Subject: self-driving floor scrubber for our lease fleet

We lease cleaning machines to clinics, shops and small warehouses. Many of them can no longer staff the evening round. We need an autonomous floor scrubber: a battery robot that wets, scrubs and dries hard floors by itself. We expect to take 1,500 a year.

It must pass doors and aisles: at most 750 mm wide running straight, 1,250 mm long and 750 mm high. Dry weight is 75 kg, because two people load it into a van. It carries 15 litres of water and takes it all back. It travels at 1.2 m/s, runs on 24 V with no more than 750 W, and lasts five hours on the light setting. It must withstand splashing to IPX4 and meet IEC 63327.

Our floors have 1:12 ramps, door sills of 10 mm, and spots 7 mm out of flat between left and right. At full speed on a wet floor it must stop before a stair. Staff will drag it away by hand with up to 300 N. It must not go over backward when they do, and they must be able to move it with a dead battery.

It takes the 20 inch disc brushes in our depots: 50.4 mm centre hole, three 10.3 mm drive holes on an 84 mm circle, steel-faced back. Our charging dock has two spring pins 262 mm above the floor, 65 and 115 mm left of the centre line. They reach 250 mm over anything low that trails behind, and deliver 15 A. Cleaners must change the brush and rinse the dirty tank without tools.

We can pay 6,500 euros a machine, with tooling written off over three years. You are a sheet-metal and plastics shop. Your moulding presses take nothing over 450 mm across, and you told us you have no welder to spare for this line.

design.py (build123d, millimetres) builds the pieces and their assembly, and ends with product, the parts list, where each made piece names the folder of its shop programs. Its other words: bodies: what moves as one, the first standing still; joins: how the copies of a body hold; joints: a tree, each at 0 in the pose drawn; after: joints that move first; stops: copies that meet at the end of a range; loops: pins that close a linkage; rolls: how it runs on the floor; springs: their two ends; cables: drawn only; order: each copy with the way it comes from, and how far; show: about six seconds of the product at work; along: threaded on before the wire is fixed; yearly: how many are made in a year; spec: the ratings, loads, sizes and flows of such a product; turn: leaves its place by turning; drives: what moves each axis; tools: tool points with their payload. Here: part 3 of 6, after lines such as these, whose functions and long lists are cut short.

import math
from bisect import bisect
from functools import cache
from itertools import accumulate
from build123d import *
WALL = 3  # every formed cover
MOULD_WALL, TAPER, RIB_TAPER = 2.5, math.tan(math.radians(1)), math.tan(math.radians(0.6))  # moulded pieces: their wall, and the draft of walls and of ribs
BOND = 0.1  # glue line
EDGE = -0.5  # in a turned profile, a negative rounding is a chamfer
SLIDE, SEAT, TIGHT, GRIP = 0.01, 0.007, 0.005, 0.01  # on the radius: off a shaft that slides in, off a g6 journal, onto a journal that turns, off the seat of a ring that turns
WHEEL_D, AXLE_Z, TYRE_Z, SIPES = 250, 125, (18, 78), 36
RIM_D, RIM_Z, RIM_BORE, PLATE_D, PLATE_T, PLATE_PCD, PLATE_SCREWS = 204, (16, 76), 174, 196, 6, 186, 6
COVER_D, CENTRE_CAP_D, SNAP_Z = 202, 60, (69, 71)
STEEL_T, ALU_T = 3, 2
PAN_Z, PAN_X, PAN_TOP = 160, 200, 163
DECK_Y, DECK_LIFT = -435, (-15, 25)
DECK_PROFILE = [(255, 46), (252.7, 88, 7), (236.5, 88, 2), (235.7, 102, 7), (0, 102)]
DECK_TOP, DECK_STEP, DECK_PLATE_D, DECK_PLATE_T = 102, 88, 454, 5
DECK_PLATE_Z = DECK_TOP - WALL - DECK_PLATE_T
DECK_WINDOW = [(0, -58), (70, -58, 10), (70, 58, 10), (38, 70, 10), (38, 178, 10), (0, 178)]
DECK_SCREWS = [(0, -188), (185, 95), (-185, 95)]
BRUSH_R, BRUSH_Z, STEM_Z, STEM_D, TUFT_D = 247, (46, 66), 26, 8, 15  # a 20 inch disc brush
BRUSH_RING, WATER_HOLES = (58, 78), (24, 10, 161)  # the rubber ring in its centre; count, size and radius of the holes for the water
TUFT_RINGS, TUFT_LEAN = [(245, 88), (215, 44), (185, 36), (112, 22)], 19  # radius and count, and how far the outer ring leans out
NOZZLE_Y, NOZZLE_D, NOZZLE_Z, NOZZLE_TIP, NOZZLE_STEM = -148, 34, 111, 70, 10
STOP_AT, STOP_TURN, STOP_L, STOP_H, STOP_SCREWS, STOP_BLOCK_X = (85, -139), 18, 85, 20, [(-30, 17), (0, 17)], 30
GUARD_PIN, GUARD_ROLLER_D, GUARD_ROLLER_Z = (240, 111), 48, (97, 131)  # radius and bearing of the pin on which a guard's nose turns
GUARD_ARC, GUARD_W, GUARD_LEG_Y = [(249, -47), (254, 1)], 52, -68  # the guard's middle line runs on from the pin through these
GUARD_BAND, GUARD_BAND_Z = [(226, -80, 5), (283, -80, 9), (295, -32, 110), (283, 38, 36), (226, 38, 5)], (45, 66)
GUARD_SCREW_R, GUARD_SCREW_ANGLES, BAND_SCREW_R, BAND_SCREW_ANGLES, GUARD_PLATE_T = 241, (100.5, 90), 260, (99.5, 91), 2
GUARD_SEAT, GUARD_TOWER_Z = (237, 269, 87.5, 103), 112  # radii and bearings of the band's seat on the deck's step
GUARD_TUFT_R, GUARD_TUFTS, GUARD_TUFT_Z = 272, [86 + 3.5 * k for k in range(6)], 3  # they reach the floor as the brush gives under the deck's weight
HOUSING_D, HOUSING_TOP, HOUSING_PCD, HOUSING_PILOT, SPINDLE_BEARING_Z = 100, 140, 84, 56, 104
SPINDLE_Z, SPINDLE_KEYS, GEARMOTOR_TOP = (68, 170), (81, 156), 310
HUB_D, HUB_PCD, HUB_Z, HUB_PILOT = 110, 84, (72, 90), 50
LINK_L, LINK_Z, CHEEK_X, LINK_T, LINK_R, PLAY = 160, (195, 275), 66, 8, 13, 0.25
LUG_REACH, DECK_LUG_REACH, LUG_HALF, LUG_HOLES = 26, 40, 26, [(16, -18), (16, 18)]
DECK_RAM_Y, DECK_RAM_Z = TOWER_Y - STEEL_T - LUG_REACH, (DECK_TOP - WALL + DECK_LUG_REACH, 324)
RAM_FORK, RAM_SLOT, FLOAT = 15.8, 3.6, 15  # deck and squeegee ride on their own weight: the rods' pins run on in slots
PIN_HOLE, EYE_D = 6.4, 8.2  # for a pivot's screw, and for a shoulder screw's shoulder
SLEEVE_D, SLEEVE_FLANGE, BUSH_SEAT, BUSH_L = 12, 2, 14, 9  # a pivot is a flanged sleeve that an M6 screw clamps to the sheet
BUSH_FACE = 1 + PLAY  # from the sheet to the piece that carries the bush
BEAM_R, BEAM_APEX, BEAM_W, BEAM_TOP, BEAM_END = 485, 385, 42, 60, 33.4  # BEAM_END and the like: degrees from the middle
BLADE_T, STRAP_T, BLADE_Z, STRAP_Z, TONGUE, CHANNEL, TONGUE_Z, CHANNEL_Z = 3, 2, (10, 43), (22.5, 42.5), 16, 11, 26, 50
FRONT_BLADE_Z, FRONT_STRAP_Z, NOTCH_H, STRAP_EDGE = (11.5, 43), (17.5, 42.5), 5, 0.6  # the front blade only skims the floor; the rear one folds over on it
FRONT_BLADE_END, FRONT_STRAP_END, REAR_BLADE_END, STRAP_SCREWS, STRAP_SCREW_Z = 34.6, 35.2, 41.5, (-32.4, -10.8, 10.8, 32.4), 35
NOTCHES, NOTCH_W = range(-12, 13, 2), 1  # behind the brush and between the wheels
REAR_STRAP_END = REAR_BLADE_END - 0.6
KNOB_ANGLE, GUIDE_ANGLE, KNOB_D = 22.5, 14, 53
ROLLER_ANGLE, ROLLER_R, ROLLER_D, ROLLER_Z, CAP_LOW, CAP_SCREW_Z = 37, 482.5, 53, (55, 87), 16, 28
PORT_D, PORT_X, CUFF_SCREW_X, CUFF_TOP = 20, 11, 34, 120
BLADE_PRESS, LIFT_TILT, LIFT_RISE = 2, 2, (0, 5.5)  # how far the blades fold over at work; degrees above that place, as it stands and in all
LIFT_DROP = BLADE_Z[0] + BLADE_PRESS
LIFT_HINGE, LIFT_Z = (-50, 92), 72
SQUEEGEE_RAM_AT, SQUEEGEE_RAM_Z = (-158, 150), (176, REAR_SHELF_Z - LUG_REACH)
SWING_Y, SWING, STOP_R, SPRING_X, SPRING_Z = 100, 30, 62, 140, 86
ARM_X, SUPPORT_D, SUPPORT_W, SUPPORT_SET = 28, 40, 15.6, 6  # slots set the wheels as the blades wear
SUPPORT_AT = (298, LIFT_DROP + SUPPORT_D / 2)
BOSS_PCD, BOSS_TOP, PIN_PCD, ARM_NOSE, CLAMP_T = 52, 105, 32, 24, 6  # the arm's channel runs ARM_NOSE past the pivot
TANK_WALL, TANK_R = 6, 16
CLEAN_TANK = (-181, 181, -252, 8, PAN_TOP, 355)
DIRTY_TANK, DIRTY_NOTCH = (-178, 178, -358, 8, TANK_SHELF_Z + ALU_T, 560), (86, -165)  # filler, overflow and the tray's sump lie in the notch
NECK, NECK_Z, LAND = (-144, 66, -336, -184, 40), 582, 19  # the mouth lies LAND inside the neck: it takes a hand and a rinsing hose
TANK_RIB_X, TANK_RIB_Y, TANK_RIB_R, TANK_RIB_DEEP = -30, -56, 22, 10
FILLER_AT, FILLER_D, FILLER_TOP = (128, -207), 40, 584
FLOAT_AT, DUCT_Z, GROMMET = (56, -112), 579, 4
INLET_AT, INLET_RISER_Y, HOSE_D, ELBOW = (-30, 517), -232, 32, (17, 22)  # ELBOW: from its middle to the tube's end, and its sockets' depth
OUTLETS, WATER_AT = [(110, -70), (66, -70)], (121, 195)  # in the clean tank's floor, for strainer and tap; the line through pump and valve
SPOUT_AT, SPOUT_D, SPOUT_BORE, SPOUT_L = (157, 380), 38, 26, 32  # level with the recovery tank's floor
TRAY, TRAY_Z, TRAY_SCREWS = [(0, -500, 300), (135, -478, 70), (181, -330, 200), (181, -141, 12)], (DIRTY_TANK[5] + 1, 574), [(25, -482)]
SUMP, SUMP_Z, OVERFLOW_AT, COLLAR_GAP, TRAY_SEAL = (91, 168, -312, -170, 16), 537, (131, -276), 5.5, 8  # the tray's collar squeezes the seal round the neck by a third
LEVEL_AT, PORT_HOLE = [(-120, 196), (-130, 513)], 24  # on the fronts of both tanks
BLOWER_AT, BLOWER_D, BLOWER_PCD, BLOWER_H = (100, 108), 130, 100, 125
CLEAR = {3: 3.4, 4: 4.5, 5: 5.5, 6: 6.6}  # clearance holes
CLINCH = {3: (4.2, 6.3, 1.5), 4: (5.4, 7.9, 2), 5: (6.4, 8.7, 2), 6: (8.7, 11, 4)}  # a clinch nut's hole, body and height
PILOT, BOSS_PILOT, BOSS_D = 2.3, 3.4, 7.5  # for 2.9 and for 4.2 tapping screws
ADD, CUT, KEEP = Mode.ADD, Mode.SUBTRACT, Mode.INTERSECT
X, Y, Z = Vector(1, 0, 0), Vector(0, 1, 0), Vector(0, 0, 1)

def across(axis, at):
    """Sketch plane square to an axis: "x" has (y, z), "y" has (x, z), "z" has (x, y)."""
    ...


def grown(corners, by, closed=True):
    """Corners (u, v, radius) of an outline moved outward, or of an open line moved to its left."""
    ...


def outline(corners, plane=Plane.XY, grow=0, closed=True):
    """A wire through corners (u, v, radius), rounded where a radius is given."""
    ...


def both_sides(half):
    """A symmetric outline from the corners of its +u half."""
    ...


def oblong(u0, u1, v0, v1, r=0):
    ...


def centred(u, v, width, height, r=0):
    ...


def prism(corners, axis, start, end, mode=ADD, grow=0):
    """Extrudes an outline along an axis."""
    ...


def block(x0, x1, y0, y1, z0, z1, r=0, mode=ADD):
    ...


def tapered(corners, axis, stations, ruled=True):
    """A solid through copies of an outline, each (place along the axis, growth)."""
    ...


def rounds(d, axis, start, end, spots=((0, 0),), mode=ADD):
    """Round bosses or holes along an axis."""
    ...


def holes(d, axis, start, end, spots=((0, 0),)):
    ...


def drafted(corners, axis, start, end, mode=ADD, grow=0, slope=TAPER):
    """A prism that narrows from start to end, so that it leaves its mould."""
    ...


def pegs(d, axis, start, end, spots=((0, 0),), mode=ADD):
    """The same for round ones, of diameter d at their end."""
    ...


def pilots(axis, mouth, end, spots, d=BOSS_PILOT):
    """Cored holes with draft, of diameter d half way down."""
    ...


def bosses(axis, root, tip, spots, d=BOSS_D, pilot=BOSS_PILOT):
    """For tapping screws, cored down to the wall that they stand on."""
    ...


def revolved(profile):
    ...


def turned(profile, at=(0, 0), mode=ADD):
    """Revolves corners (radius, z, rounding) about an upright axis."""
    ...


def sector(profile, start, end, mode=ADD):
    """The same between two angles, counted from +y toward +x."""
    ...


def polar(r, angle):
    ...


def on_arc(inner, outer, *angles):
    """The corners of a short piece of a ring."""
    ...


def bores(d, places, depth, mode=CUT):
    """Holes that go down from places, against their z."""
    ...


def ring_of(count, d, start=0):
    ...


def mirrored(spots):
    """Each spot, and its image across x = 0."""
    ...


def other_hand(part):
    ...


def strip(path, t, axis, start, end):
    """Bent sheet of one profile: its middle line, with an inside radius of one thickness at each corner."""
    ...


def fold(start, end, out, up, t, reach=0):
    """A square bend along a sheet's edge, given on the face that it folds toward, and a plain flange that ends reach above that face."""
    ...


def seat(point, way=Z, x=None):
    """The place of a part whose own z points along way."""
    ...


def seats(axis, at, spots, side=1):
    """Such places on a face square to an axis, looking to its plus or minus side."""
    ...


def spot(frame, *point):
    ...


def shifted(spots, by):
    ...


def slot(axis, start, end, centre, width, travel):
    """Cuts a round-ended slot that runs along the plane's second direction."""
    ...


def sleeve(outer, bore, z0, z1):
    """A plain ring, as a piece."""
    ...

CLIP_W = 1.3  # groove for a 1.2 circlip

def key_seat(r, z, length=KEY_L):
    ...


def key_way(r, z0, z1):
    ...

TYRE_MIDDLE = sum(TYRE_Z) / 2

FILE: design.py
def make_tyre():
    r, bore, half = WHEEL_D / 2, RIM_D / 2 + 0.05, (TYRE_Z[1] - TYRE_Z[0]) / 2
    side = [(bore, half - 2), (bore + 3, half, 3), (r - 1.2, half, 9), (r - 0.4, 14), (r - 0.9, 13), (r - 0.9, 12), (r - 0.3, 11.2)]
    with BuildPart() as tyre:
        turned([(p[0], TYRE_MIDDLE + p[1], *p[2:]) for p in side] + [(r, TYRE_MIDDLE)] + [(p[0], TYRE_MIDDLE - p[1], *p[2:]) for p in side[::-1]])
        for hand in (1, -1):
            sipe = Solid.extrude(Face(outline([(r + 1, -1.6), (r - 1.6, -0.5), (r - 1.6, 0.5), (r + 1, 1.6)], across("z", TYRE_MIDDLE + hand * 14.5))), Z * hand * half)
            add([sipe.rotate(Axis.Z, 360 * (k + 0.5) / SIPES) for k in range(SIPES)], mode=CUT)
    return tyre.part


COVER_HOOKS, HOOK_W, HOOK_R = (60, 120, 240, 300), 7, PLATE_D / 2 - 0.15  # degrees; they stand between the screws
HOOK_BARB = 0.6  # its back slopes at 45 degrees, so that the cover comes off again for the brake screws


def make_wheel_cover():
    r, cap, seat_, face, hook = COVER_D / 2, CENTRE_CAP_D / 2, RIM_Z[1], RIM_Z[1] + 4.5, HOOK_R
    with BuildPart() as cover:
        turned([(0, face + 1), (cap - 1, face + 1, 1.2), (cap - 0.6, face - 0.8), (cap + 0.6, face - 0.8), (cap + 1, face), (r - 10.5, face), (r - 10, face - 1.2), (r - 8.5, face - 1.2), (r - 6, face + 0.4, 2), (r, face - 1.5, 1.5), (r, seat_),
                (hook - 1.8, seat_), (hook - 2.4, seat_ + 1.6), (cap - 4, seat_ + 1.6), (cap - 7, seat_ + 2.6), (0, seat_ + 2.6)])
        for angle in COVER_HOOKS:
            sector([(hook - 1.15, seat_), (hook, seat_), (hook, SNAP_Z[1]), (hook + HOOK_BARB, SNAP_Z[1] - HOOK_BARB), (hook - 0.3, SNAP_Z[0] - 0.6), (hook - 1, SNAP_Z[0] - 0.6)], angle - HOOK_W / 2, angle + HOOK_W / 2)
    return cover.part


# ================================================================ brush deck
DECK = Pos(0, DECK_Y, 0)
STOP_FRAMES = [Pos(side * STOP_AT[0], STOP_AT[1]) * Rot(0, 0, side * STOP_TURN) for side in (1, -1)]
STOP_FEET = mirrored([tuple(spot(STOP_FRAMES[0], *s, 0))[:2] for s in STOP_SCREWS])
DECK_LUG_SCREWS = shifted(LUG_HOLES, (0, DECK_RAM_Y - DECK_Y))
HOUSING_HOLES, HUB_PINS, HUB_MAGNETS = ring_of(4, HOUSING_PCD, 45), ring_of(3, HUB_PCD), ring_of(3, HUB_PCD, 60)
PIN_AT, GUARD_SCREWS, BAND_SCREWS = polar(*GUARD_PIN), [polar(GUARD_SCREW_R, a) for a in GUARD_SCREW_ANGLES], [polar(BAND_SCREW_R, a) for a in BAND_SCREW_ANGLES]
COVER_HOLES = [(CLEAR[5], DECK_TOP, DECK_SCREWS + STOP_FEET), (NOZZLE_STEM + 1, DECK_TOP, [(0, NOZZLE_Y)]), (CLEAR[5], DECK_STEP, mirrored([PIN_AT])), (CLEAR[4], DECK_STEP, mirrored(GUARD_SCREWS))]
SCALLOP_R = GUARD_ROLLER_D / 2 + 1.5  # the upper step makes room for the guards' rollers


def deck_solid(inset=0, low=DECK_PROFILE[0][1]):
    (r0, z0), (r1, z1, _) = DECK_PROFILE[:2]
    line = grown([(r0 + (z0 - low + 5) * (r0 - r1) / (z1 - z0), low - 5), *DECK_PROFILE[1:]], inset, closed=False)
    bay = grown([(0, DECK_STEP), (SCALLOP_R, DECK_STEP), (SCALLOP_R + 0.7, DECK_TOP - 3), (SCALLOP_R + 9.7, DECK_TOP + 6)], -inset, closed=False)
    scallops = [revolved([*bay, (0, bay[-1][1])]).moved(Pos(at)) for at in mirrored([PIN_AT])]
    return (revolved([*line, (0, line[0][1])]) & Solid.make_cylinder(300, 200, Plane((0, 0, low)))) - scallops


def make_deck_cover():
    with BuildPart() as cover:
        add(deck_solid())
        add(deck_solid(WALL, 30), mode=CUT)
        prism(both_sides(DECK_WINDOW), "z", DECK_STEP, DECK_TOP, CUT)
        for d, z, spots in COVER_HOLES:
            holes(d, "z", z - WALL, z, spots)
    return cover.part


def make_deck_plate():
    span = DECK_PLATE_Z, DECK_PLATE_Z + DECK_PLATE_T
    with BuildPart() as plate:
        rounds(DECK_PLATE_D, "z", *span)
        for d, spots in ((HOUSING_PILOT + 0.3, [(0, 0)]), (CLEAR[6], HOUSING_HOLES), (NOZZLE_STEM + 1, [(0, NOZZLE_Y)]), (2 * SCALLOP_R + 14, mirrored([PIN_AT])), (5, DECK_SCREWS + STOP_FEET + DECK_LUG_SCREWS)):
            holes(d, "z", *span, spots)
    return plate.part


def make_deck_cheek():
    """One of two angles, clamped under the spindle housing, that the links hold.."""
    edge, low, half = CHEEK_X - 2 * STEEL_T, DECK_TOP - STEEL_T, 34
    with BuildPart() as cheek:
        prism([(2, -53, 3), (edge, -53, 12), (edge, 53, 12), (2, 53, 3)], "z", low, DECK_TOP)
        fold((edge, -half, DECK_TOP), (edge, half, DECK_TOP), X, Z, STEEL_T)
        prism(both_sides([(half, DECK_TOP + STEEL_T), (half, PAN_Z, 40), (13, LINK_Z[1] + 14, 12)]), "x", CHEEK_X - STEEL_T, CHEEK_X)
        holes(PIN_HOLE, "x", 0, CHEEK_X, [(0, z) for z in LINK_Z])
        for d, spots in ((HOUSING_PILOT + 0.3, [(0, 0)]), (CLEAR[6], HOUSING_HOLES)):
            holes(d, "z", low, DECK_TOP, spots)
    return cheek.part


def make_lift_link():
    with BuildPart() as link:
        prism(oblong(-LINK_R, LINK_L + LINK_R, -LINK_R, LINK_R, LINK_R), "z", 0, LINK_T)
        holes(BUSH_SEAT, "z", 0, LINK_T, [(0, 0), (LINK_L, 0)])
    return link.part


CLIP_Z = SPINDLE_BEARING_Z + 28  # above the two bearings
DECK_SEAL_Z = DECK_PLATE_Z - 1
SPINDLE_HOUSING = [
    (20, DECK_SEAL_Z - 0.5, EDGE), (HOUSING_PILOT / 2, DECK_SEAL_Z - 0.5, -1), (HOUSING_PILOT / 2, DECK_TOP), (HOUSING_D / 2, DECK_TOP, EDGE), (HOUSING_D / 2, HOUSING_TOP, EDGE), (23.5, HOUSING_TOP, EDGE),
    (23.5, CLIP_Z + 1.85), (24.75, CLIP_Z + 1.85), (24.75, CLIP_Z), (23.5, CLIP_Z), (23.5, SPINDLE_BEARING_Z), (20, SPINDLE_BEARING_Z),
]
SPINDLE = [
    (0, SPINDLE_Z[0]), (10 - SLIDE, SPINDLE_Z[0], EDGE), (10 - SLIDE, HUB_Z[0] - CLIP_W), (9.5, HUB_Z[0] - CLIP_W), (9.5, HUB_Z[0]), (10 - SLIDE, HUB_Z[0]), (10 - SLIDE, HUB_Z[1]), (12.5 - SLIDE, HUB_Z[1]),
    (12.5 - SLIDE, SPINDLE_BEARING_Z, -0.8), (10 + TIGHT, SPINDLE_BEARING_Z), (10 + TIGHT, CLIP_Z), (9.5, CLIP_Z), (9.5, CLIP_Z + CLIP_W), (10 - SLIDE, CLIP_Z + CLIP_W), (10 - SLIDE, SPINDLE_Z[1], -1), (0, SPINDLE_Z[1]),
]
HUB_FACE, MAGNET_POCKET = BRUSH_Z[1], 15.25
BRUSH_HUB = [
    (16, HUB_FACE - 10, EDGE), (HUB_PILOT / 2, HUB_FACE - 10, -3), (HUB_PILOT / 2, HUB_FACE), (HUB_D / 2, HUB_FACE, EDGE), (HUB_D / 2, HUB_FACE + 12, EDGE), (19, HUB_FACE + 12), (19, HUB_Z[1], EDGE),
    (10, HUB_Z[1], EDGE), (10, HUB_Z[0]), (16, HUB_Z[0]),
]


def make_spindle_housing():
    with BuildPart() as housing:
        turned(SPINDLE_HOUSING)
        holes(CLEAR[6], "z", DECK_TOP, HOUSING_TOP, HOUSING_HOLES)
    return housing.part


def make_spindle():
    with BuildPart() as spindle:
        turned(SPINDLE)
        for z in SPINDLE_KEYS:
            key_seat(10, z)
    return spindle.part


def make_brush_hub():
    with BuildPart() as hub:
        turned(BRUSH_HUB)
        key_way(10, *HUB_Z)
        holes(9.98, "z", HUB_FACE, HUB_FACE + 12, HUB_PINS)
        holes(MAGNET_POCKET, "z", HUB_FACE, HUB_FACE + 5, HUB_MAGNETS)
    return hub.part


def make_gearmotor():
    z = HOUSING_TOP
    with BuildPart() as motor:
        turned([(18, z - 3), (23.48, z - 3, EDGE), (23.48, z), (HOUSING_D / 2, z), (HOUSING_D / 2, z + 12, -1), (45, z + 12), (45, z + 75, -2), (37, z + 75), (37, GEARMOTOR_TOP - 14), (41, GEARMOTOR_TOP - 14), (41, GEARMOTOR_TOP, 5),
                (0, GEARMOTOR_TOP), (0, z + 34), (21, z + 34), (21, z + 28), (18, z + 28)])
        with Locations((0, 0, (z + 80 + GEARMOTOR_TOP - 14) / 2)), PolarLocations(38, 18):
            Box(6, 3, GEARMOTOR_TOP - z - 94)  # cooling ribs
        holes(6, "z", z, z + 11, HOUSING_HOLES)
    return motor.part


def make_gearmotor_output():
    with BuildPart() as output:
        turned([(10, HOUSING_TOP + 1, EDGE), (17.95, HOUSING_TOP + 1), (17.95, HOUSING_TOP + 28.1), (20.9, HOUSING_TOP + 28.1), (20.9, HOUSING_TOP + 33.9), (10, HOUSING_TOP + 33.9)])
        key_way(10, HOUSING_TOP, HOUSING_TOP + 35)
    return output.part


def leaning(root_d, tip_d, top, low):
    """A stem or a splayed bundle of bristles, which leans out along x through the point where both meet; its ends are cut level."""
    way, spread, length = Vector(polar(1, 180 - TUFT_LEAN)), (tip_d - root_d) / 2 / (top - low), (top - low) / math.cos(math.radians(TUFT_LEAN)) + 10
    way = Vector(way.X, 0, way.Y)
    start = Plane(Z * STEM_Z + way * ((top - STEM_Z) / way.Z - 4), z_dir=way)
    body = Solid.make_cone(root_d / 2 - 4 * spread, root_d / 2 + (length - 4) * spread, length, start) if spread else Solid.make_cylinder(root_d / 2, length, start)
    return body & Solid.make_box(100, 100, top - low, Plane((-50, -50, low)))


def make_brush_block():
    """The water is flung under the lip of its groove, and leaves by the holes in that corner."""
    (r, count), (low, top), (ways, way_d, way_r) = TUFT_RINGS[0], BRUSH_Z, WATER_HOLES
    lip, floor = 8 - NOZZLE_Y, top - 11
    with BuildPart() as disc:
        turned([(BRUSH_RING[1], low), (BRUSH_R + 1, low), (BRUSH_R, top, 3), (lip, top), (lip, top - 2), (way_r + way_d / 2 + 0.5, floor + 2), (way_r + way_d / 2 + 0.5, floor), (lip - 16, floor), (lip - 22, top), (BRUSH_RING[1], top)])
        with PolarLocations(r, count):
            add(leaning(STEM_D, STEM_D, low, STEM_Z))
        holes(way_d, "z", low, floor, ring_of(ways, 2 * way_r))
    return disc.part


def make_brush_ring():
    """Vulcanised between drive plate and block: it lets the brush tilt to the floor.."""
    return sleeve(2 * BRUSH_RING[1], 2 * BRUSH_RING[0], BRUSH_Z[0] + 4, BRUSH_Z[1] - 4)


def make_brush_drive_plate():
    with BuildPart() as plate:
        turned([(HUB_PILOT / 2 + 0.2, BRUSH_Z[0] + 4), (BRUSH_RING[0], BRUSH_Z[0] + 4), (BRUSH_RING[0], BRUSH_Z[1]), (HUB_PILOT / 2 + 0.2, BRUSH_Z[1], -1)])
        holes(10.3, "z", BRUSH_Z[1] - 12, BRUSH_Z[1], HUB_PINS)
    return plate.part


def make_bristles():
    r, count = TUFT_RINGS[0]
    with BuildPart() as bristles:
        with PolarLocations(r, count):
            add(leaning(STEM_D - 0.6, TUFT_D, STEM_Z, 0))
        add([Solid.make_cone(TUFT_D / 2 + 2.5, 5, BRUSH_Z[0], Plane((*s, 0))) for r, count in TUFT_RINGS[1:] for s in ring_of(count, 2 * r)])
    return bristles.part


def make_guard_tuft():
    with BuildPart() as bundle:
        add(leaning(STEM_D - 0.6, TUFT_D, STEM_Z, GUARD_TUFT_Z))
        pegs(5.05, "z", STEM_Z, STEM_Z + 12)  # set in epoxy
    return bundle.part


TUFT_SPOTS, GUARD_TOP = [polar(GUARD_TUFT_R, angle) for angle in GUARD_TUFTS], GUARD_ROLLER_Z[1]


def deck_room():
    """The deck's cover with some play round it, except on its step."""
    return revolved([(0, 30), (DECK_PROFILE[0][0] + 1.1, 30), *((r and r + 0.25, z + 0.4 * (z > DECK_STEP), *more) for r, z, *more in DECK_PROFILE[1:])])


def nose_room():
    """The guard's nose stands out over its leg."""
    with BuildPart() as room:
        prism([(-200, 0), (GUARD_LEG_Y + 1.7, 0), (GUARD_LEG_Y + 0.3, GUARD_ROLLER_Z[0], 8), (-200, GUARD_ROLLER_Z[0])], "x", 150, 350)
    return room.part


def guard_solid(inset=0):
    """A curved link that starts round the back of its roller."""
    low, r, line = GUARD_BAND_Z[1], GUARD_ROLLER_D / 2 + 0.6 + inset, Edge.make_three_point_arc(PIN_AT, *GUARD_ARC)
    horn = Plane(Vector(*PIN_AT, GUARD_ROLLER_Z[0]) + line.tangent_at(0) * (10 + inset), z_dir=line.tangent_at(0) - Z * TAPER)
    with BuildPart() as body:
        with BuildSketch(Plane.XY.offset(low)):
            SlotArc(line, GUARD_W - 2 * inset)
        extrude(amount=GUARD_TOP - low - inset, taper=1)
        fillet(body.edges().group_by(Axis.Z)[-1], 3.5 - inset)
        pegs(2 * r, "z", GUARD_TOP, low, [PIN_AT], CUT)
        split(bisect_by=horn)
    return body.part


@cache
def make_left_guard():
    """A cap that straddles the deck's step; it is screwed to its band from below."""
    roof, low, leg = GUARD_TOP - MOULD_WALL, GUARD_BAND_Z[1], GUARD_LEG_Y
    with BuildPart() as guard:
        drafted(oblong(GUARD_ARC[0][0] - 20, 300, leg - 0.2, leg + 3.5), "z", roof, low, slope=RIB_TAPER)  # the front of its leg
        add(guard_solid(1), mode=KEEP)
        add(guard_solid() - guard_solid(MOULD_WALL))
        bosses("z", roof, GUARD_TOWER_Z, BAND_SCREWS)
        add([nose_room(), deck_room()], mode=CUT)
        turned([(0, GUARD_TOP - 0.8), (1.8, GUARD_TOP - 0.8), (2.6, GUARD_TOP), (0, GUARD_TOP)], GUARD_ARC[-1], CUT)  # a dimple
    return guard.part


def guard_band_solid(inset=0):
    (low, top), (inner, outer, first, last), seat_ = GUARD_BAND_Z, GUARD_SEAT, DECK_STEP + MOULD_WALL - inset
    with BuildPart() as body:
        extrude(Face(outline(GUARD_BAND, across("z", low), -inset)), top - low - inset, dir=Z, taper=1)
        fillet(body.edges().group_by(Axis.Z)[-1], 3 - inset)
        drafted(on_arc(inner - 2 * inset, outer, first, (first + last) / 2, last), "z", top - inset, seat_, grow=-inset)
        pegs(14 - 2 * inset, "z", seat_, GUARD_TOWER_Z - inset, BAND_SCREWS)
    return body.part


@cache
def make_left_guard_band():
    """The guard's foot: it is screwed to the deck's step from below, its stems take the tufts, and its two towers carry the guard."""
    roof = GUARD_BAND_Z[1] - MOULD_WALL
    with BuildPart() as band:
        add(guard_band_solid())
        pegs(BOSS_D, "z", DECK_STEP, DECK_STEP + 15, GUARD_SCREWS)
        add([guard_band_solid(MOULD_WALL), deck_room()], mode=CUT)
        bosses("z", roof, STEM_Z, TUFT_SPOTS, STEM_D, 5)
        pilots("z", DECK_STEP, DECK_STEP + 13, GUARD_SCREWS)
        holes(CLEAR[4], "z", GUARD_TOWER_Z - MOULD_WALL, GUARD_TOWER_Z, BAND_SCREWS)
    return band.part


def make_right_guard_band():
    return other_hand(make_left_guard_band())


PIN_TOP = GUARD_TOP - 6
GUARD_PIN_PROFILE = [(2.6, DECK_STEP), (6.5, DECK_STEP, EDGE), (6.5, GUARD_ROLLER_Z[0] - 0.2), (3.98, GUARD_ROLLER_Z[0] - 0.2), (3.98, PIN_TOP, -0.3), (2.6, PIN_TOP)]
GUARD_ROLLER = [
    (4.05, GUARD_ROLLER_Z[0]), (GUARD_ROLLER_D / 2, GUARD_ROLLER_Z[0], 2), (GUARD_ROLLER_D / 2, GUARD_TOP, 3.5), (14, GUARD_TOP, EDGE), (14, GUARD_TOP - 1.2), (6, GUARD_TOP - 1.2), (6, PIN_TOP - 0.2), (4.05, PIN_TOP - 0.2),
]


def make_guard_pin():
    with BuildPart() as pin:
        turned(GUARD_PIN_PROFILE)
    return pin.part


def make_guard_roller():
    """The guard's nose: it rolls along a wall that the deck meets at a slant."""
    with BuildPart() as roller:
        turned(GUARD_ROLLER)
    return roller.part


def make_guard_plate():
    """It backs the deck's step under pin and guard."""
    under = DECK_STEP - WALL
    with BuildPart() as plate:
        sector(oblong(GUARD_SCREW_R - 12, GUARD_SCREW_R + 4.5, under - GUARD_PLATE_T, under), GUARD_SCREW_ANGLES[-1] - 3, GUARD_PIN[1] + 4)
        fillet(plate.edges().filter_by(Axis.Z), 3)
        for d, spots in ((CLEAR[5], [PIN_AT]), (CLEAR[4], GUARD_SCREWS)):
            holes(d, "z", under - GUARD_PLATE_T, under, spots)
    return plate.part


def make_right_guard():
    return other_hand(make_left_guard())


STOP_T, STOP_SCREW_Z = 2, DECK_TOP + 11


def make_left_stop_plate():
    with BuildPart() as plate:
        strip([(STOP_T / 2, DECK_TOP + STOP_H), (STOP_T / 2, DECK_TOP + STOP_T / 2), (26, DECK_TOP + STOP_T / 2)], STOP_T, "x", -STOP_L / 2, STOP_L / 2)
        holes(CLEAR[5], "z", DECK_TOP, DECK_TOP + STOP_T, STOP_SCREWS)
        holes(CLEAR[3], "y", 0, STOP_T, [(STOP_BLOCK_X, STOP_SCREW_Z)])
    return plate.part


def make_right_stop_plate():
    return other_hand(make_left_stop_plate())


def stop_block_solid(inset=0):
    low, top, back = DECK_TOP + STOP_T, PAN_Z - DECK_LIFT[1], 24
    with BuildPart() as body:
        drafted(oblong(-11, 11, low, top, 3), "y", back, 0, grow=-inset, slope=RIB_TAPER)
        prism([(STOP_T, low + 2.5), (STOP_T + 7.5, low - 5), (back + 9, low - 5), (back + 9, top + 13), (STOP_T + 14, top + 13), (STOP_T, DECK_TOP + STOP_H)], "x", -12, 12, KEEP, -inset)
    return body.part


def make_stop_block():
    """It meets the pan when the deck is fully raised."""
    with BuildPart() as stop:
        add(stop_block_solid() - stop_block_solid(MOULD_WALL))
        pegs(5.5, "y", STOP_T + MOULD_WALL, STOP_T + 10, [(0, STOP_SCREW_Z)])
        holes(PILOT, "y", STOP_T, STOP_T + 10, [(0, STOP_SCREW_Z)])
    return stop.part


def nozzle_bore():
    return Solid.make_cone(2.7, 2.2, NOZZLE_Z + 5.5 - NOZZLE_TIP, Plane((0, 0, NOZZLE_TIP)))


def make_feed_nozzle():
    """Cored from below round its stem, but for the web that the water runs in."""
    z, r, top = DECK_TOP + BOND, NOZZLE_STEM / 2, NOZZLE_Z + 8
    with BuildPart() as nozzle:
        turned([(0, NOZZLE_TIP), (r - 0.4, NOZZLE_TIP, EDGE), (r, top - 2.5), (8.5, top - 2.5), (8.7, z), (NOZZLE_D / 2, z), (NOZZLE_D / 2, z + 3.5, 1.5), (11, z + 3.8), (11, top - 0.3, 2), (1, top), (0, top)])
        rounds(6.5, "y", 9, 28, [(0, NOZZLE_Z)])  # for 6 mm tube
        prism(both_sides([(3.5, NOZZLE_Z - 4), (3.7, top - 2)]), "y", 0, 9.5)
        add(Solid.make_cone(3.9, 3.25, 6, Plane((0, 22, NOZZLE_Z), z_dir=Y)))  # barb
        pilots("y", 28, 0, [(0, NOZZLE_Z)], 4)
        add(nozzle_bore(), mode=CUT)
    return nozzle.part


# ================================================================ squeegee
BEAM_Y = BEAM_APEX - BEAM_R
LIFTED = Pos(0, *LIFT_HINGE) * Rot(LIFT_TILT, 0, 0) * Pos(0, -LIFT_HINGE[0], -LIFT_HINGE[1] - LIFT_DROP)
BEAM = LIFTED * Pos(0, BEAM_Y, 0)
BEAM_HALF = [(BEAM_W / 2, BEAM_TOP), (BEAM_W / 2, BLADE_Z[1]), (TONGUE, BLADE_Z[1]), (TONGUE, TONGUE_Z), (CHANNEL, TONGUE_Z), (CHANNEL, CHANNEL_Z)]
BEAM_SECTION = [(BEAM_R + u, z) for u, z in both_sides(BEAM_HALF)]
KNOB_SPOTS, GUIDE_SPOTS = mirrored([polar(BEAM_R, KNOB_ANGLE)]), mirrored([polar(BEAM_R, GUIDE_ANGLE)])
PORT_SPOTS, CUFF_SPOTS = mirrored([(PORT_X, BEAM_R)]), mirrored([(CUFF_SCREW_X, BEAM_R - 1)])
ROLLER_AT = polar(ROLLER_R, ROLLER_ANGLE)


def radial(r, angles, z, side):
    """Places on the arc that look away from its centre, or toward it."""
    return [seat((*polar(r, angle), z), Vector(polar(side, angle))) for angle in angles]


def make_squeegee_beam():
    with BuildPart() as beam:
        sector(BEAM_SECTION, -BEAM_END, BEAM_END)
        for d, spots in ((8, KNOB_SPOTS), (6, GUIDE_SPOTS), (5, CUFF_SPOTS), (PORT_D, PORT_SPOTS)):
            holes(d, "z", CHANNEL_Z, BEAM_TOP, spots)
        bores(4, radial(BEAM_R + BEAM_W, STRAP_SCREWS, STRAP_SCREW_Z, 1), 2 * BEAM_W)
    return beam.part


def curved_strip(side, inner, t, span, end, notches=(), edge=0):
    """A blade or strap on the front (-1) or the rear (1) of the tongue."""
    with BuildPart() as band:
        sector(oblong(*sorted((BEAM_R + side * inner, BEAM_R + side * (inner + t))), *span, edge), -end, end)
        bores(CLEAR[4], radial(BEAM_R + BEAM_W, STRAP_SCREWS, STRAP_SCREW_Z, 1) + radial(BEAM_R + BEAM_W, (-ROLLER_ANGLE, ROLLER_ANGLE), CAP_SCREW_Z, 1) * (side > 0), 2 * BEAM_W)
        for angle in notches:  # they let water and air in
            sector(oblong(BEAM_R - BEAM_W, BEAM_R, span[0], span[0] + NOTCH_H), angle - NOTCH_W / 2, angle + NOTCH_W / 2, CUT)
    return band.part


def make_front_blade():
    return curved_strip(-1, TONGUE, BLADE_T, FRONT_BLADE_Z, FRONT_BLADE_END, NOTCHES)


def make_rear_blade():
    return curved_strip(1, TONGUE, BLADE_T, BLADE_Z, REAR_BLADE_END)


def make_front_strap():
    return curved_strip(-1, TONGUE + BLADE_T, STRAP_T, FRONT_STRAP_Z, FRONT_STRAP_END, edge=STRAP_EDGE)


def make_rear_strap():
    return curved_strip(1, TONGUE + BLADE_T, STRAP_T, STRAP_Z, REAR_STRAP_END, edge=STRAP_EDGE)


CAP_FACE, CAP_TOP, CAP_ROOF = ROLLER_R - 18.5, ROLLER_Z[0] - 0.2, CHANNEL_Z - BOND
CAP_END = BEAM_END - ROLLER_ANGLE + 0.01  # an end cap is drawn with its roller straight behind the arc's centre
FLAP, OTHER_FLAP = (Rot(0, 0, 90 - side * BEAM_END) * Pos(BEAM_R, side * (BLADE_T / 2 - 0.15) + BLADE_T / 2) * Rot(90, 0, 0) for side in (1, -1))


CAP_PLUG = on_arc(BEAM_R - CHANNEL + 0.2, BEAM_R + CHANNEL - BOND, CAP_END - 3, CAP_END + 0.2)


def end_cap_solid(inset=0):
    """The cup under the roller, and its tail between the blades."""
    front, back, roof, lean = BEAM_R - TONGUE + 0.1, BEAM_R + TONGUE, CAP_ROOF - inset, (CAP_ROOF - CAP_LOW) * RIB_TAPER
    with BuildPart() as body:
        turned([(0, CAP_LOW), (20 - inset, CAP_LOW), (20 - lean - inset, roof), (13 - inset, roof), (12.8 - inset, CAP_TOP - inset), (0, CAP_TOP - inset)], (0, ROLLER_R))
        ends = ((CAP_LOW, CAP_END, 0), (roof, CAP_END + math.degrees(lean / BEAM_R), lean))
        add(Solid.make_loft([outline(on_arc(front + by, back + 2, end, 0), across("z", z), -inset) for z, end, by in ends], True))
        sector([(back - inset, CAP_LOW), (back + 9, CAP_LOW), (back + 9, roof), (back - lean - inset, roof)], -9, 9, CUT)
    return body.part


@cache
def make_left_end_cap():
    back = BEAM_R + TONGUE
    with BuildPart() as cap:
        drafted(CAP_PLUG, "z", TONGUE_Z, CAP_ROOF, slope=RIB_TAPER)  # it is bonded into the channel
        drafted(CAP_PLUG, "z", TONGUE_Z, CAP_ROOF - MOULD_WALL, CUT, -MOULD_WALL, RIB_TAPER)
        add(end_cap_solid())
        drafted(on_arc(back - 2.8, back - 0.05, 0.8, 2.3, REAR_STRAP_END - ROLLER_ANGLE), "z", CAP_LOW, BLADE_Z[1] - 3, slope=RIB_TAPER)  # backs the blade's tip
        add(end_cap_solid(MOULD_WALL), mode=CUT)
        add(tapered(oblong(-4.2, 4.2, CAP_FACE - 2, back), "z", [(CAP_SCREW_Z - 4.5, 0), (CAP_TOP, 0.3)]) & end_cap_solid(1))  # a strut round the cross screw, cored from above
        pegs(13, "z", CAP_TOP - MOULD_WALL, CAP_SCREW_Z + 2.5, [(0, ROLLER_R)])
        pilots("z", CAP_TOP, CAP_SCREW_Z + 5, [(0, ROLLER_R)], 6.9)  # drawn as the hot insert leaves it
        for span in ((CAP_FACE + 1.2, ROLLER_R - 6.8), (ROLLER_R + 6.8, back - MOULD_WALL)):
            drafted(oblong(-2.4, 2.4, *span, 1), "z", CAP_TOP, CAP_SCREW_Z + 4.5, CUT, slope=RIB_TAPER)
        pegs(10, "z", CAP_ROOF, TONGUE_Z, [polar(BEAM_R + side * (CHANNEL + 4), STRAP_SCREWS[-1] - ROLLER_ANGLE) for side in (1, -1)], CUT)  # room for the strap screws' tips
        for d, end in ((CLEAR[4], back), (9, CAP_FACE)):
            holes(d, "y", CAP_FACE - 5, end, [(0, CAP_SCREW_Z)])
    return cap.part


def make_right_end_cap():
    return other_hand(make_left_end_cap())


def make_end_flap():
    """Bonded to the end cap, it shuts the channel between the blades down to the floor.."""
    with BuildPart() as flap:
        prism(oblong(0.1 - TONGUE, TONGUE - 0.1, BLADE_Z[0] + 1, TONGUE_Z - 0.2), "z", 0, BLADE_T)
    return flap.part


ROLLER = [(4.05, ROLLER_Z[0]), (ROLLER_D / 2, ROLLER_Z[0], -1), (ROLLER_D / 2, ROLLER_Z[1] - 0.6, 1.5), (7, ROLLER_Z[1], EDGE), (7, ROLLER_Z[0] + SUPPORT_W), (4.05, ROLLER_Z[0] + SUPPORT_W)]
SUPPORT_WHEEL = [(SLEEVE_D / 2 + 0.05, 0), (SUPPORT_D / 2, 0, 2), (SUPPORT_D / 2, SUPPORT_W, 2), (SLEEVE_D / 2 + 0.05, SUPPORT_W)]


def make_end_roller():
    with BuildPart() as roller:
        turned(ROLLER)
    return roller.part


def make_support_wheel():
    with BuildPart() as wheel:
        turned(SUPPORT_WHEEL)
    return wheel.part


def make_hand_knob():
    with BuildPart() as knob:
        turned([(0, -12), (4, -12), (4, 0), (13, 0), (13, 4), (KNOB_D / 2, 4, 1.5), (KNOB_D / 2, 17, 2), (7, 18), (6.5, 17), (5.5, 17), (5, 18), (0, 18)])
        holes(5, "z", 4, 15.5, ring_of(36, KNOB_D + 4.7))
    return knob.part


def make_hose_cuff():
    ring = lambda width, depth, z: outline(centred(0, BEAM_R, width, depth, depth / 2 - 0.5), across("z", z))
    neck, bore = CUFF_TOP - 25, HOSE_D - 2 * MOULD_WALL
    with BuildPart() as cuff:
        prism(centred(0, BEAM_R - 0.5, 2 * CUFF_SCREW_X + 16, 38, 10), "z", BEAM_TOP, BEAM_TOP + WALL)
        add(Solid.make_loft([ring(49, HOSE_D + 2, BEAM_TOP + WALL), ring(HOSE_D + 1, HOSE_D + 1, neck)], True))
        pegs(HOSE_D - 0.3, "z", neck, CUFF_TOP, [(0, BEAM_R)])
        add(Solid.make_loft([ring(44, bore + 1.5, BEAM_TOP), ring(bore + 0.5, bore + 0.5, neck)], True), mode=CUT)
        pegs(bore - 0.3, "z", neck, CUFF_TOP, [(0, BEAM_R)], CUT)
        holes(CLEAR[5], "z", BEAM_TOP, BEAM_TOP + WALL, CUFF_SPOTS)
    return cuff.part


ARM_TOP, PIVOT = BEAM_TOP + STEEL_T, (0, SWING_Y - BEAM_Y)
PIN_HOLES, BOSS_HOLES = ring_of(3, PIN_PCD, 90), ring_of(3, BOSS_PCD, 90)


def make_follower_arm():
    """The open channel twists at 4 N m a degree, so that the beam follows the floor."""
    edge, axle, inner, nose = ARM_X - 2 * STEEL_T, SUPPORT_AT[0] - BEAM_Y, BEAM_R - BEAM_W / 2, PIVOT[1] - ARM_NOSE
    with BuildPart() as arm:
        sector(oblong(inner, BEAM_R + BEAM_W / 2, BEAM_TOP, ARM_TOP), -BEAM_END, BEAM_END)
        prism(both_sides([(edge, nose), (edge, axle + 26, 6), (*polar(inner + 2, GUIDE_ANGLE - 2),), (60, BEAM_R)]), "z", BEAM_TOP, ARM_TOP)
        for side in (1, -1):
            fold((side * edge, nose, BEAM_TOP), (side * edge, axle + 16, BEAM_TOP), X * side, -Z, STEEL_T)
            prism([(nose, BEAM_TOP - STEEL_T), (nose, 42, 5), (axle - 45, 42, 20), (axle - 10, SUPPORT_AT[1] - 10, 10), (axle + 16, SUPPORT_AT[1] - 10, 10), (axle + 16, BEAM_TOP - STEEL_T)], "x", side * (ARM_X - STEEL_T), side * ARM_X)
        for d, spots in ((9, KNOB_SPOTS), (11, GUIDE_SPOTS)):  # the heads of two screws locate the beam
            holes(d, "z", BEAM_TOP, ARM_TOP, spots)
        block(-CUFF_SCREW_X - 11, CUFF_SCREW_X + 11, BEAM_R - 20, BEAM_R + 50, BEAM_TOP, ARM_TOP, 8, CUT)
        slot("x", -ARM_X, ARM_X, (axle, SUPPORT_AT[1]), PIN_HOLE, SUPPORT_SET)
        for d, spots in ((12.2, [(0, 0)]), (CLEAR[5], PIN_HOLES), (PIN_HOLE, [(0, STOP_R)])):
            holes(d, "z", BEAM_TOP, ARM_TOP, shifted(spots, PIVOT))
    return arm.part

def make_clamp_plate():
    """It lies in the arm's channel under the pivot pin, and spreads the screws' pull to both flanges.."""
    with BuildPart() as plate:
        prism(centred(0, 3, 2 * (ARM_X - 2 * STEEL_T), 2 * ARM_NOSE + 6, 4), "z", BEAM_TOP - CLAMP_T, BEAM_TOP)
        holes(CLEAR[5], "z", BEAM_TOP - CLAMP_T, BEAM_TOP, PIN_HOLES)
    return plate.part


FRAME_TOP, EAR_X = LIFT_Z + STEEL_T, PAN_X - STEEL_T - BUSH_FACE
EAR_AT = (LIFT_HINGE[0], LIFT_HINGE[1] + LIFT_DROP)
SPRING_POSTS = mirrored([(SPRING_X, SWING_Y + STOP_R)])


def make_lift_frame():
    (hinge_y, hinge_z), (ram_x, ram_y, eye), root = EAR_AT, spot(LIFTED.inverse(), *SQUEEGEE_RAM_AT, SQUEEGEE_RAM_Z[0]), FRAME_TOP + STEEL_T
    ear, rail, rear = EAR_X - 2 * STEEL_T, -ram_x - 1.5 * STEEL_T, SWING_Y + STOP_R + 18
    with BuildPart() as frame:
        prism(both_sides([(ear, hinge_y - 24, 5), (ear, hinge_y + 26, 8), (rail, hinge_y + 50, 8), (rail, rear)]), "z", LIFT_Z, FRAME_TOP)
        fold((10 - rail, rear, FRAME_TOP), (rail - 10, rear, FRAME_TOP), Y, Z, STEEL_T, 18)
        for side in (1, -1):
            fold((side * ear, hinge_y - 18, FRAME_TOP), (side * ear, hinge_y + 18, FRAME_TOP), X * side, Z, STEEL_T)
            prism([(hinge_y - 18, root), (hinge_y + 18, root), (hinge_y + 14, hinge_z + 14, 13), (hinge_y - 14, hinge_z + 14, 13)], "x", side * (EAR_X - STEEL_T), side * EAR_X)
            fold((side * rail, hinge_y + 60, FRAME_TOP), (side * rail, rear - 8, FRAME_TOP), X * side, Z, STEEL_T, 18)
        prism([(ram_y - 45, FRAME_TOP + 18), (rear - 8, FRAME_TOP + 18), (ram_y + 10, eye + 10, 9), (ram_y - 10, eye + 10, 9), (ram_y - 15, FRAME_TOP + 45, 20)], "x", ram_x - STEEL_T / 2, ram_x + STEEL_T / 2)
        slot("x", ram_x - STEEL_T, ram_x + STEEL_T, (ram_y, eye - FLOAT / 2), EYE_D, FLOAT)
        holes(BUSH_SEAT, "x", -EAR_X, EAR_X, [EAR_AT])
        prism(both_sides([(120, hinge_y + 12, 15), (105, SWING_Y - 50, 15)]), "z", LIFT_Z, FRAME_TOP, CUT)
        with BuildSketch(Plane.XY.offset(LIFT_Z)) as arc:  # its ends stop the swing
            SlotArc(Edge.make_three_point_arc(*shifted([polar(STOP_R, a) for a in (-SWING, 0, SWING)], (0, SWING_Y))), SLEEVE_D + 0.2)
        extrude(arc.sketch, STEEL_T, mode=CUT)
        for d, spots in ((28.2, [(0, SWING_Y)]), (CLINCH[5][0], shifted(BOSS_HOLES, (0, SWING_Y))), (PIN_HOLE, SPRING_POSTS)):
            holes(d, "z", LIFT_Z, FRAME_TOP, spots)
    return frame.part


BOSS_LOW, PIN_CLIP_Z = LIFT_Z - 1, BOSS_TOP + 1.1
PIVOT_BOSS = [(9, BOSS_LOW, EDGE), (14, BOSS_LOW, EDGE), (14, FRAME_TOP), (32, FRAME_TOP, EDGE), (32, FRAME_TOP + 6, EDGE), (14, FRAME_TOP + 6), (14, BOSS_TOP, EDGE), (9, BOSS_TOP, EDGE)]
PIVOT_PIN = [
    (0, BEAM_TOP), (6, BEAM_TOP, EDGE), (6, ARM_TOP), (21, ARM_TOP, EDGE), (21, BOSS_LOW - 1.1, EDGE), (7.98, BOSS_LOW - 1.1), (7.98, PIN_CLIP_Z), (7.6, PIN_CLIP_Z), (7.6, PIN_CLIP_Z + 1.1), (7.98, PIN_CLIP_Z + 1.1),
    (7.98, PIN_CLIP_Z + 4, -0.8), (0, PIN_CLIP_Z + 4),
]


def make_pivot_boss():
    with BuildPart() as boss:
        turned(PIVOT_BOSS)
        holes(CLEAR[5], "z", FRAME_TOP, FRAME_TOP + 6, BOSS_HOLES)
    return boss.part


def make_pivot_pin():
    with BuildPart() as pin:
        turned(PIVOT_PIN)
        holes(5, "z", ARM_TOP, BOSS_LOW, PIN_HOLES)
    return pin.part


SPRING_D, SPRING_WIRE, SPRING_L = 20, 1.8, SPRING_X - SLEEVE_D  # drawn between two sleeves; its hooks reach on round them


def make_centring_spring():
    return sleeve(SPRING_D, SPRING_D - 2 * SPRING_WIRE, 0, SPRING_L)


# ================================================================ water and air
BIG_PORT, SMALL_PORT, PLUG_D, GROMMET_RIM = FILLER_D + 2 * GROMMET, HOSE_D + 2 * GROMMET, PORT_HOLE - 2 * GROMMET, 2
ON_GROMMET = Pos(0, 0, GROMMET_RIM)
FILLER_PORT, FLOAT_PORT = seat((*FILLER_AT, CLEAN_TANK[5])), seat((*FLOAT_AT, DIRTY_TANK[5]))
INLET_PORT, SPOUT_PORT = seats("y", DIRTY_TANK[3], [INLET_AT])[0], seats("y", DIRTY_TANK[3] + SPOUT_L, [SPOUT_AT])[0]
OUTLET_PORTS = [seat((*at, CLEAN_TANK[4]), -Z, Y) for at in OUTLETS]
LEVEL_PORTS = [seat((x, box[2], z), -Y, X) for (x, z), box in zip(LEVEL_AT, (CLEAN_TANK, DIRTY_TANK))]
CLEAN_PORTS = [(BIG_PORT, [FILLER_PORT]), (PORT_HOLE, [*OUTLET_PORTS, LEVEL_PORTS[0]])]
DIRTY_PORTS = [(BIG_PORT, [FLOAT_PORT]), (SMALL_PORT, [INLET_PORT]), (PORT_HOLE, LEVEL_PORTS[1:]), (SPOUT_BORE, [SPOUT_PORT])]


def roots(body, z):
    """The outlines round what stands on, or hangs from, the largest flat face at a height."""
    return body.faces().filter_by(Plane.XY).filter_by_position(Axis.Z, z - 0.01, z + 0.01).sort_by(SortBy.AREA)[-1].inner_wires()


def tank_solid(box, inset=0):
    (x0, x1, y0, y1, z0, z1), r, (notch_x, notch_y) = box, TANK_R + 2, DIRTY_NOTCH
    corner = [(notch_x, y0, r), (notch_x, notch_y, r), (x1, notch_y, r)] if box is DIRTY_TANK else [(x1, y0, r)]
    z0, z1 = z0 + inset, z1 - inset
    with BuildPart() as tank:
        prism([(x0, y0, r), *corner, (x1, y1, r), (x0, y1, r)], "z", z0, z1, grow=-inset)
        levels = tank.edges().group_by(Axis.Z)
        fillet(levels[0] + levels[-1], TANK_R - inset)
        if box is DIRTY_TANK:
            extrude(Face(outline(oblong(*NECK), across("z", z1), -inset)), NECK_Z - box[5], dir=Z, taper=2)
            fillet(roots(tank, z1)[0].edges(), 2 + inset)
            if not inset:
                fillet(tank.edges().group_by(Axis.Z)[-1], TANK_WALL)
            rounds(SPOUT_D - 2 * inset, "y", y1 - 30, y1 + SPOUT_L - inset, [SPOUT_AT])
            if inset:  # the wall runs round the spout's root
                fillet(tank.edges(Select.NEW), inset)
            rib, out = TANK_RIB_R + inset, TANK_RIB_R - TANK_RIB_DEEP  # ribs stiffen roof and floor against the vacuum
            holes(2 * rib, "x", x0, x1, [(TANK_RIB_Y, box[5] + out)])
            trough = Solid.revolve(Face(outline([(0, y0 + 40 - inset), (rib, y0 + 40 - inset, rib), (rib, y1 - 40 + inset, rib), (0, y1 - 40 + inset)])), 360, Axis.Y)
            add(trough.rotate(Axis.Y, 90).moved(Pos(TANK_RIB_X, 0, box[4] - out)), mode=CUT)
    return tank.part


def tank(box, ports):
    with BuildPart() as vessel:
        add(tank_solid(box))
        add(tank_solid(box, TANK_WALL), mode=CUT)
        for d, places in ports:
            bores(d, places, TANK_WALL)
    return vessel.part


def make_clean_tank():
    return tank(CLEAN_TANK, CLEAN_PORTS)


MOUTH = grown(oblong(*NECK), -LAND)


def make_recovery_tank():
    with BuildPart() as vessel:
        add(tank(DIRTY_TANK, DIRTY_PORTS))
        prism(MOUTH, "z", NECK_Z - TANK_WALL - 1, NECK_Z, CUT)
    return vessel.part


def make_grommet(bore):
    """Drawn free: the tank's hole and the tube squeeze it."""
    r, lip = bore / 2 + GROMMET + 0.7, bore / 2 - 0.3
    with BuildPart() as grommet:
        turned([(lip, GROMMET_RIM), (r + 3, GROMMET_RIM), (r + 3, 0), (r, 0), (r, -TANK_WALL), (r + 0.4, -TANK_WALL), (r - 1.6, -TANK_WALL - 4), (lip, -TANK_WALL - 4)])
    return grommet.part


FILLER_L, INLET_STUB, TUBE_WALL = FILLER_TOP - CLEAN_TANK[5] + 8, 20, 2
INLET_L = DIRTY_TANK[3] + INLET_STUB - INLET_RISER_Y - ELBOW[0]


def make_filler_tube():
    return sleeve(FILLER_D, FILLER_D - 2 * TUBE_WALL, -FILLER_L, 0)


def make_inlet_tube():
    return sleeve(HOSE_D, HOSE_D - 2 * TUBE_WALL, -INLET_L, 0)


def make_inlet_elbow():
    """It turns the inlet up, so that its lip stands over any level that the float allows."""
    inner, reach = ELBOW[0], sum(ELBOW)
    with BuildPart() as elbow:
        for d, end, mode in ((HOSE_D + 8, reach, ADD), (HOSE_D - 2 * TUBE_WALL, inner, CUT)):
            leg = Solid.make_cylinder(d / 2, end + d, Plane((0, 0, -d))).split(Plane((0, 0, 0), z_dir=Z - Y))
            add([leg, leg.rotate(Axis((0, 0, 0), Y + Z), 180)], mode=mode)
        for axis in "yz":
            holes(HOSE_D + 0.1, axis, inner, reach)
    return elbow.part


def make_filler_cap():
    r = FILLER_D / 2 - 0.5
    with BuildPart() as cap:
        turned([(0.8, 3), (r + 3, 3, 2), (r + 3, -14), (r, -14), (r, 0), (0.8, 0)])  # with a vent
    return cap.part


GASKET_T, BASKET_RIM, BASKET_WALL = 5, 3.2, 2  # the basket's rim limits the gasket's squeeze


BASKET_FLOOR, BASKET_STEP = INLET_AT[1] + HOSE_D / 2 + 7, NECK_Z - 16


def basket_solid(inset=0):
    """Its lower part stands back from a ledge at the front and both ends."""
    (x0, y0, r), _, (x1, y1, _), _ = MOUTH
    with BuildPart() as body:
        drafted(MOUTH, "z", NECK_Z + BASKET_RIM, BASKET_STEP + inset, grow=-1 - inset)
        drafted(oblong(x0 + 10, x1 - 10, y0 + 10, y1 - 1, r - 6), "z", BASKET_STEP + inset, BASKET_FLOOR + inset, grow=-1.4 - inset)
    return body.part


def make_sieve_basket():
    """It hangs in the recovery tank's mouth, round the inlet's elbow, and lifts straight out. The air leaves by the slits in its ledge when litter covers the floor."""
    (x0, y0, _), _, (x1, y1, _), _ = MOUTH
    riser, middle = (INLET_AT[0], INLET_RISER_Y), ((x0 + x1) / 2, (y0 + y1) / 2)
    slits = [centred(*at, 3, 18) for at in shifted([(7 * i, 22 * (j - 1.3)) for i in range(-8, 9) for j in range(4)], middle) if math.dist(at, riser) > HOSE_D + 2]
    vents = [centred(middle[0] + 25 * k, y0 + 7.5, 21, 3) for k in range(-2, 3)] + [centred(x, middle[1] + 25 * k, 3, 21) for x in (x0 + 7.5, x1 - 7.5) for k in (-1, 0, 1)]
    with BuildPart() as basket:
        add(basket_solid())
        drafted(MOUTH, "z", NECK_Z, NECK_Z + BASKET_RIM, grow=3.5)
        add(basket_solid(BASKET_WALL), mode=CUT)
        holes(HOSE_D + 10, "z", BASKET_FLOOR, BASKET_FLOOR + BASKET_WALL, [riser])
        for z, openings in ((BASKET_FLOOR, slits), (BASKET_STEP, vents)):
            extrude(Sketch([Face(outline(opening, across("z", z))) for opening in openings]), BASKET_WALL, dir=Z, mode=CUT)
    return basket.part


def neck_ring(outer, inner, z0, z1):
    """A flat ring between two outlines, each so far outside the neck."""
    with BuildPart() as ring:
        prism(oblong(*NECK), "z", z0, z1, grow=outer)
        prism(oblong(*NECK), "z", z0, z1, CUT, grow=inner)
    return ring.part


def make_cover_gasket():
    """Closed-cell EPDM foam, drawn free: the vacuum squeezes it by a third."""
    return neck_ring(-6, 4.5 - LAND, NECK_Z, NECK_Z + GASKET_T)


def make_tank_cover():
    """Its skirt centres it on the neck, the vacuum draws it down on its gasket, ribs bear the 420 N of it, and a finger tab lifts it."""
    under, low, middle = NECK_Z + GASKET_T, NECK_Z - 5, (NECK[0] + NECK[1]) / 2
    with BuildPart() as cover:
        drafted(oblong(*NECK), "z", low, under + WALL, grow=3.7)
        fillet(cover.edges().group_by(Axis.Z)[-1], 2)
        prism(centred(middle, NECK[2] - 2, 60, 40, 10), "z", low, low + WALL)
        drafted(oblong(*NECK), "z", low, under, CUT, 1.2)
        fillet(cover.edges().filter_by_position(Axis.Z, under - 0.01, under + 0.01), WALL / 2)
        for k in range(-2, 3):
            drafted(oblong(middle + 30 * k - 1, middle + 30 * k + 1, NECK[2] + LAND + 5, NECK[3] - LAND - 5), "z", under, low + 0.5, slope=RIB_TAPER)
    return cover.part


TRAY_FLOOR, SUMP_FLOOR, SEAL_RING_Z = TRAY_Z[0] + WALL, SUMP_Z + WALL, (TRAY_Z[1] - 1 - TRAY_SEAL, TRAY_Z[1] - 1)
TRAY_HOLES = [(BIG_PORT, [FILLER_AT], SUMP_Z), (SMALL_PORT, [OVERFLOW_AT], SUMP_Z), (CLEAR[4], mirrored(TRAY_SCREWS), TRAY_Z[0])]


def tray_solid(inset=0):
    """The tray with its collar and its sump; with inset, the room inside a wall of that thickness."""
    low, top, lean = TRAY_Z[0] + inset, TRAY_Z[1] + 4 * inset, math.tan(math.radians(5))
    with BuildPart() as body:
        extrude(Face(outline(both_sides(TRAY), across("z", top), (top - TRAY_Z[1]) / 6 - inset)), top - low, dir=-Z, taper=9.5)
        extrude(Face(outline(oblong(*NECK), across("z", low), COLLAR_GAP + inset + (sum(SEAL_RING_Z) / 2 - low) * lean)), top - low, dir=Z, taper=5, mode=CUT)
        fillet(body.edges().group_by(Axis.Z)[0], 6 - inset)
        extrude(Face(outline(oblong(*SUMP), across("z", low), inset * (lean - 1))), TRAY_Z[0] - SUMP_Z, dir=-Z, taper=5)
        fillet(roots(body, low).sort_by(Axis.X)[-1].edges(), 2 + inset)
        fillet(body.edges().group_by(Axis.Z)[0], 6 - inset)
    return body.part


def make_drip_tray():
    """It closes the opening under the lid. The filler stands in its sump, whose overflow takes 15 litres a minute through the pan before water stands on the tray."""
    with BuildPart() as drip:
        add(tray_solid())
        add(tray_solid(WALL), mode=CUT)
        for d, spots, z in TRAY_HOLES:
            holes(d, "z", z, z + WALL, spots)
    return drip.part


def make_tray_seal():
    """Closed-cell EPDM foam, stretched over the recovery tank's neck; drawn free."""
    return neck_ring(TRAY_SEAL - 0.3, -0.3, *SEAL_RING_Z)


def make_overflow_tube():
    return sleeve(HOSE_D, HOSE_D - 2 * TUBE_WALL, PAN_Z - 10, SUMP_FLOOR + GROMMET_RIM)


DUCT_TURN = -math.degrees(math.atan2(BLOWER_AT[0] - FLOAT_AT[0], BLOWER_AT[1] - FLOAT_AT[1]))
BALL_D, SCREEN_D, SCREEN_T, SEAT_Z, SCREEN_Z = 40, 70, 0.6, -13, -93  # heights from the tank's roof
STEM_END, STEM_BORE, CAGE_SEAL, CAGE_SEAL_Z = -10.5, 34, (30, 2.5), -4  # O-ring 30 x 2.5


OUTLET_RISE, OUTLET_L = DUCT_Z - DIRTY_TANK[5], 42


def outlet_bore():
    bore, r = STEM_BORE / 2, FILLER_D / 2 - 2 - MOULD_WALL
    return revolved([(0, STEM_END), (bore + 0.8, STEM_END), (bore + 0.06, STEM_END + 2.2), (bore - 0.06, 1.5), (r, 5), (r - 0.4, OUTLET_RISE + 14.5, 1.5), (0, OUTLET_RISE + 14.5)])


def make_air_outlet():
    """It stays in the tank's roof, with the blower's hose on it."""
    r, top = FILLER_D / 2, OUTLET_RISE + HOSE_D / 2 + 1
    with BuildPart() as outlet:
        turned([(0, STEM_END), (r, STEM_END, -0.8), (r, 2), (r + 3, 2.1), (r + 3, 4), (r - 2, 4.2), (r - 2, top, 4), (0, top + 0.5)])
        rounds(HOSE_D, "y", 0, OUTLET_L, [(0, OUTLET_RISE)])
        add(outlet_bore(), mode=CUT)
        pegs(HOSE_D - 5.8, "y", OUTLET_L, 0, [(0, OUTLET_RISE)], CUT)
    return outlet.part


CAGE_R, CAGE_GROOVE = SCREEN_D / 2 - SCREEN_T - 0.2, (CAGE_SEAL_Z - 0.7 * CAGE_SEAL[1], CAGE_SEAL_Z + 0.7 * CAGE_SEAL[1])


def make_float_cage():
    """The ball rises between its ribs and shuts the way to the blower, but still floats 26 under its seat when the level switch trips.
    The cage plugs into the air outlet from below, and comes out by hand through the tank's mouth."""
    r, spigot, groove, (low, high) = CAGE_R, STEM_BORE / 2 - 0.2, CAGE_SEAL[0] / 2, CAGE_GROOVE
    with BuildPart() as cage:
        turned([(13.2, SEAT_Z, -0.8), (r - 2.7, SEAT_Z), (r - 2.5, SEAT_Z - 6), (r - 1, SEAT_Z - 6), (r, SEAT_Z - 3), (r, SEAT_Z - 2.2), (r - 0.6, SEAT_Z - 2.2), (r - 0.6, SEAT_Z), (r + 1.5, SEAT_Z), (r + 1.5, STEM_END), (spigot, STEM_END),
                (spigot - 0.05, low), (groove, low), (groove, high), (spigot - 0.07, high), (spigot - 0.12, 1, -0.8), (13, 1)])
        rib = tapered(oblong(BALL_D / 2 + 1.2, r - 1.8, -1.6, 1.6), "z", [(SCREEN_Z + 6, (SCREEN_Z + 6 - SEAT_Z) * RIB_TAPER), (SEAT_Z, 0)])
        with PolarLocations(0, 4):
            add(rib)
    return cage.part


def make_cage_seal():
    with BuildPart() as ring:
        Torus(sum(CAGE_SEAL) / 2, CAGE_SEAL[1] / 2)
    return ring.part


def make_float_screen():
    """It keeps lint and foam off ball and blower; its slit rim springs off the cage, and lets the ball out."""
    r, inner = SCREEN_D / 2, SCREEN_D / 2 - SCREEN_T
    with BuildPart() as screen:
        turned([(0, SCREEN_Z), (r, SCREEN_Z, 4), (r, SEAT_Z), (inner - 0.7, SEAT_Z), (inner - 0.7, SEAT_Z - 2), (inner, SEAT_Z - 2), (inner, SCREEN_Z + SCREEN_T, 4 - SCREEN_T), (0, SCREEN_Z + SCREEN_T)])
        for angle in range(15, 360, 30):
            sector(oblong(r - 3, r + 1, SCREEN_Z + 12, SEAT_Z - 10), angle - 8, angle + 8, CUT)
            sector(oblong(r - 3, r + 1, SEAT_Z - 11, SEAT_Z), angle - 1, angle + 1, CUT)
    return screen.part


def make_float_ball():
    with BuildPart() as ball:
        Sphere(BALL_D / 2)
    return ball.part
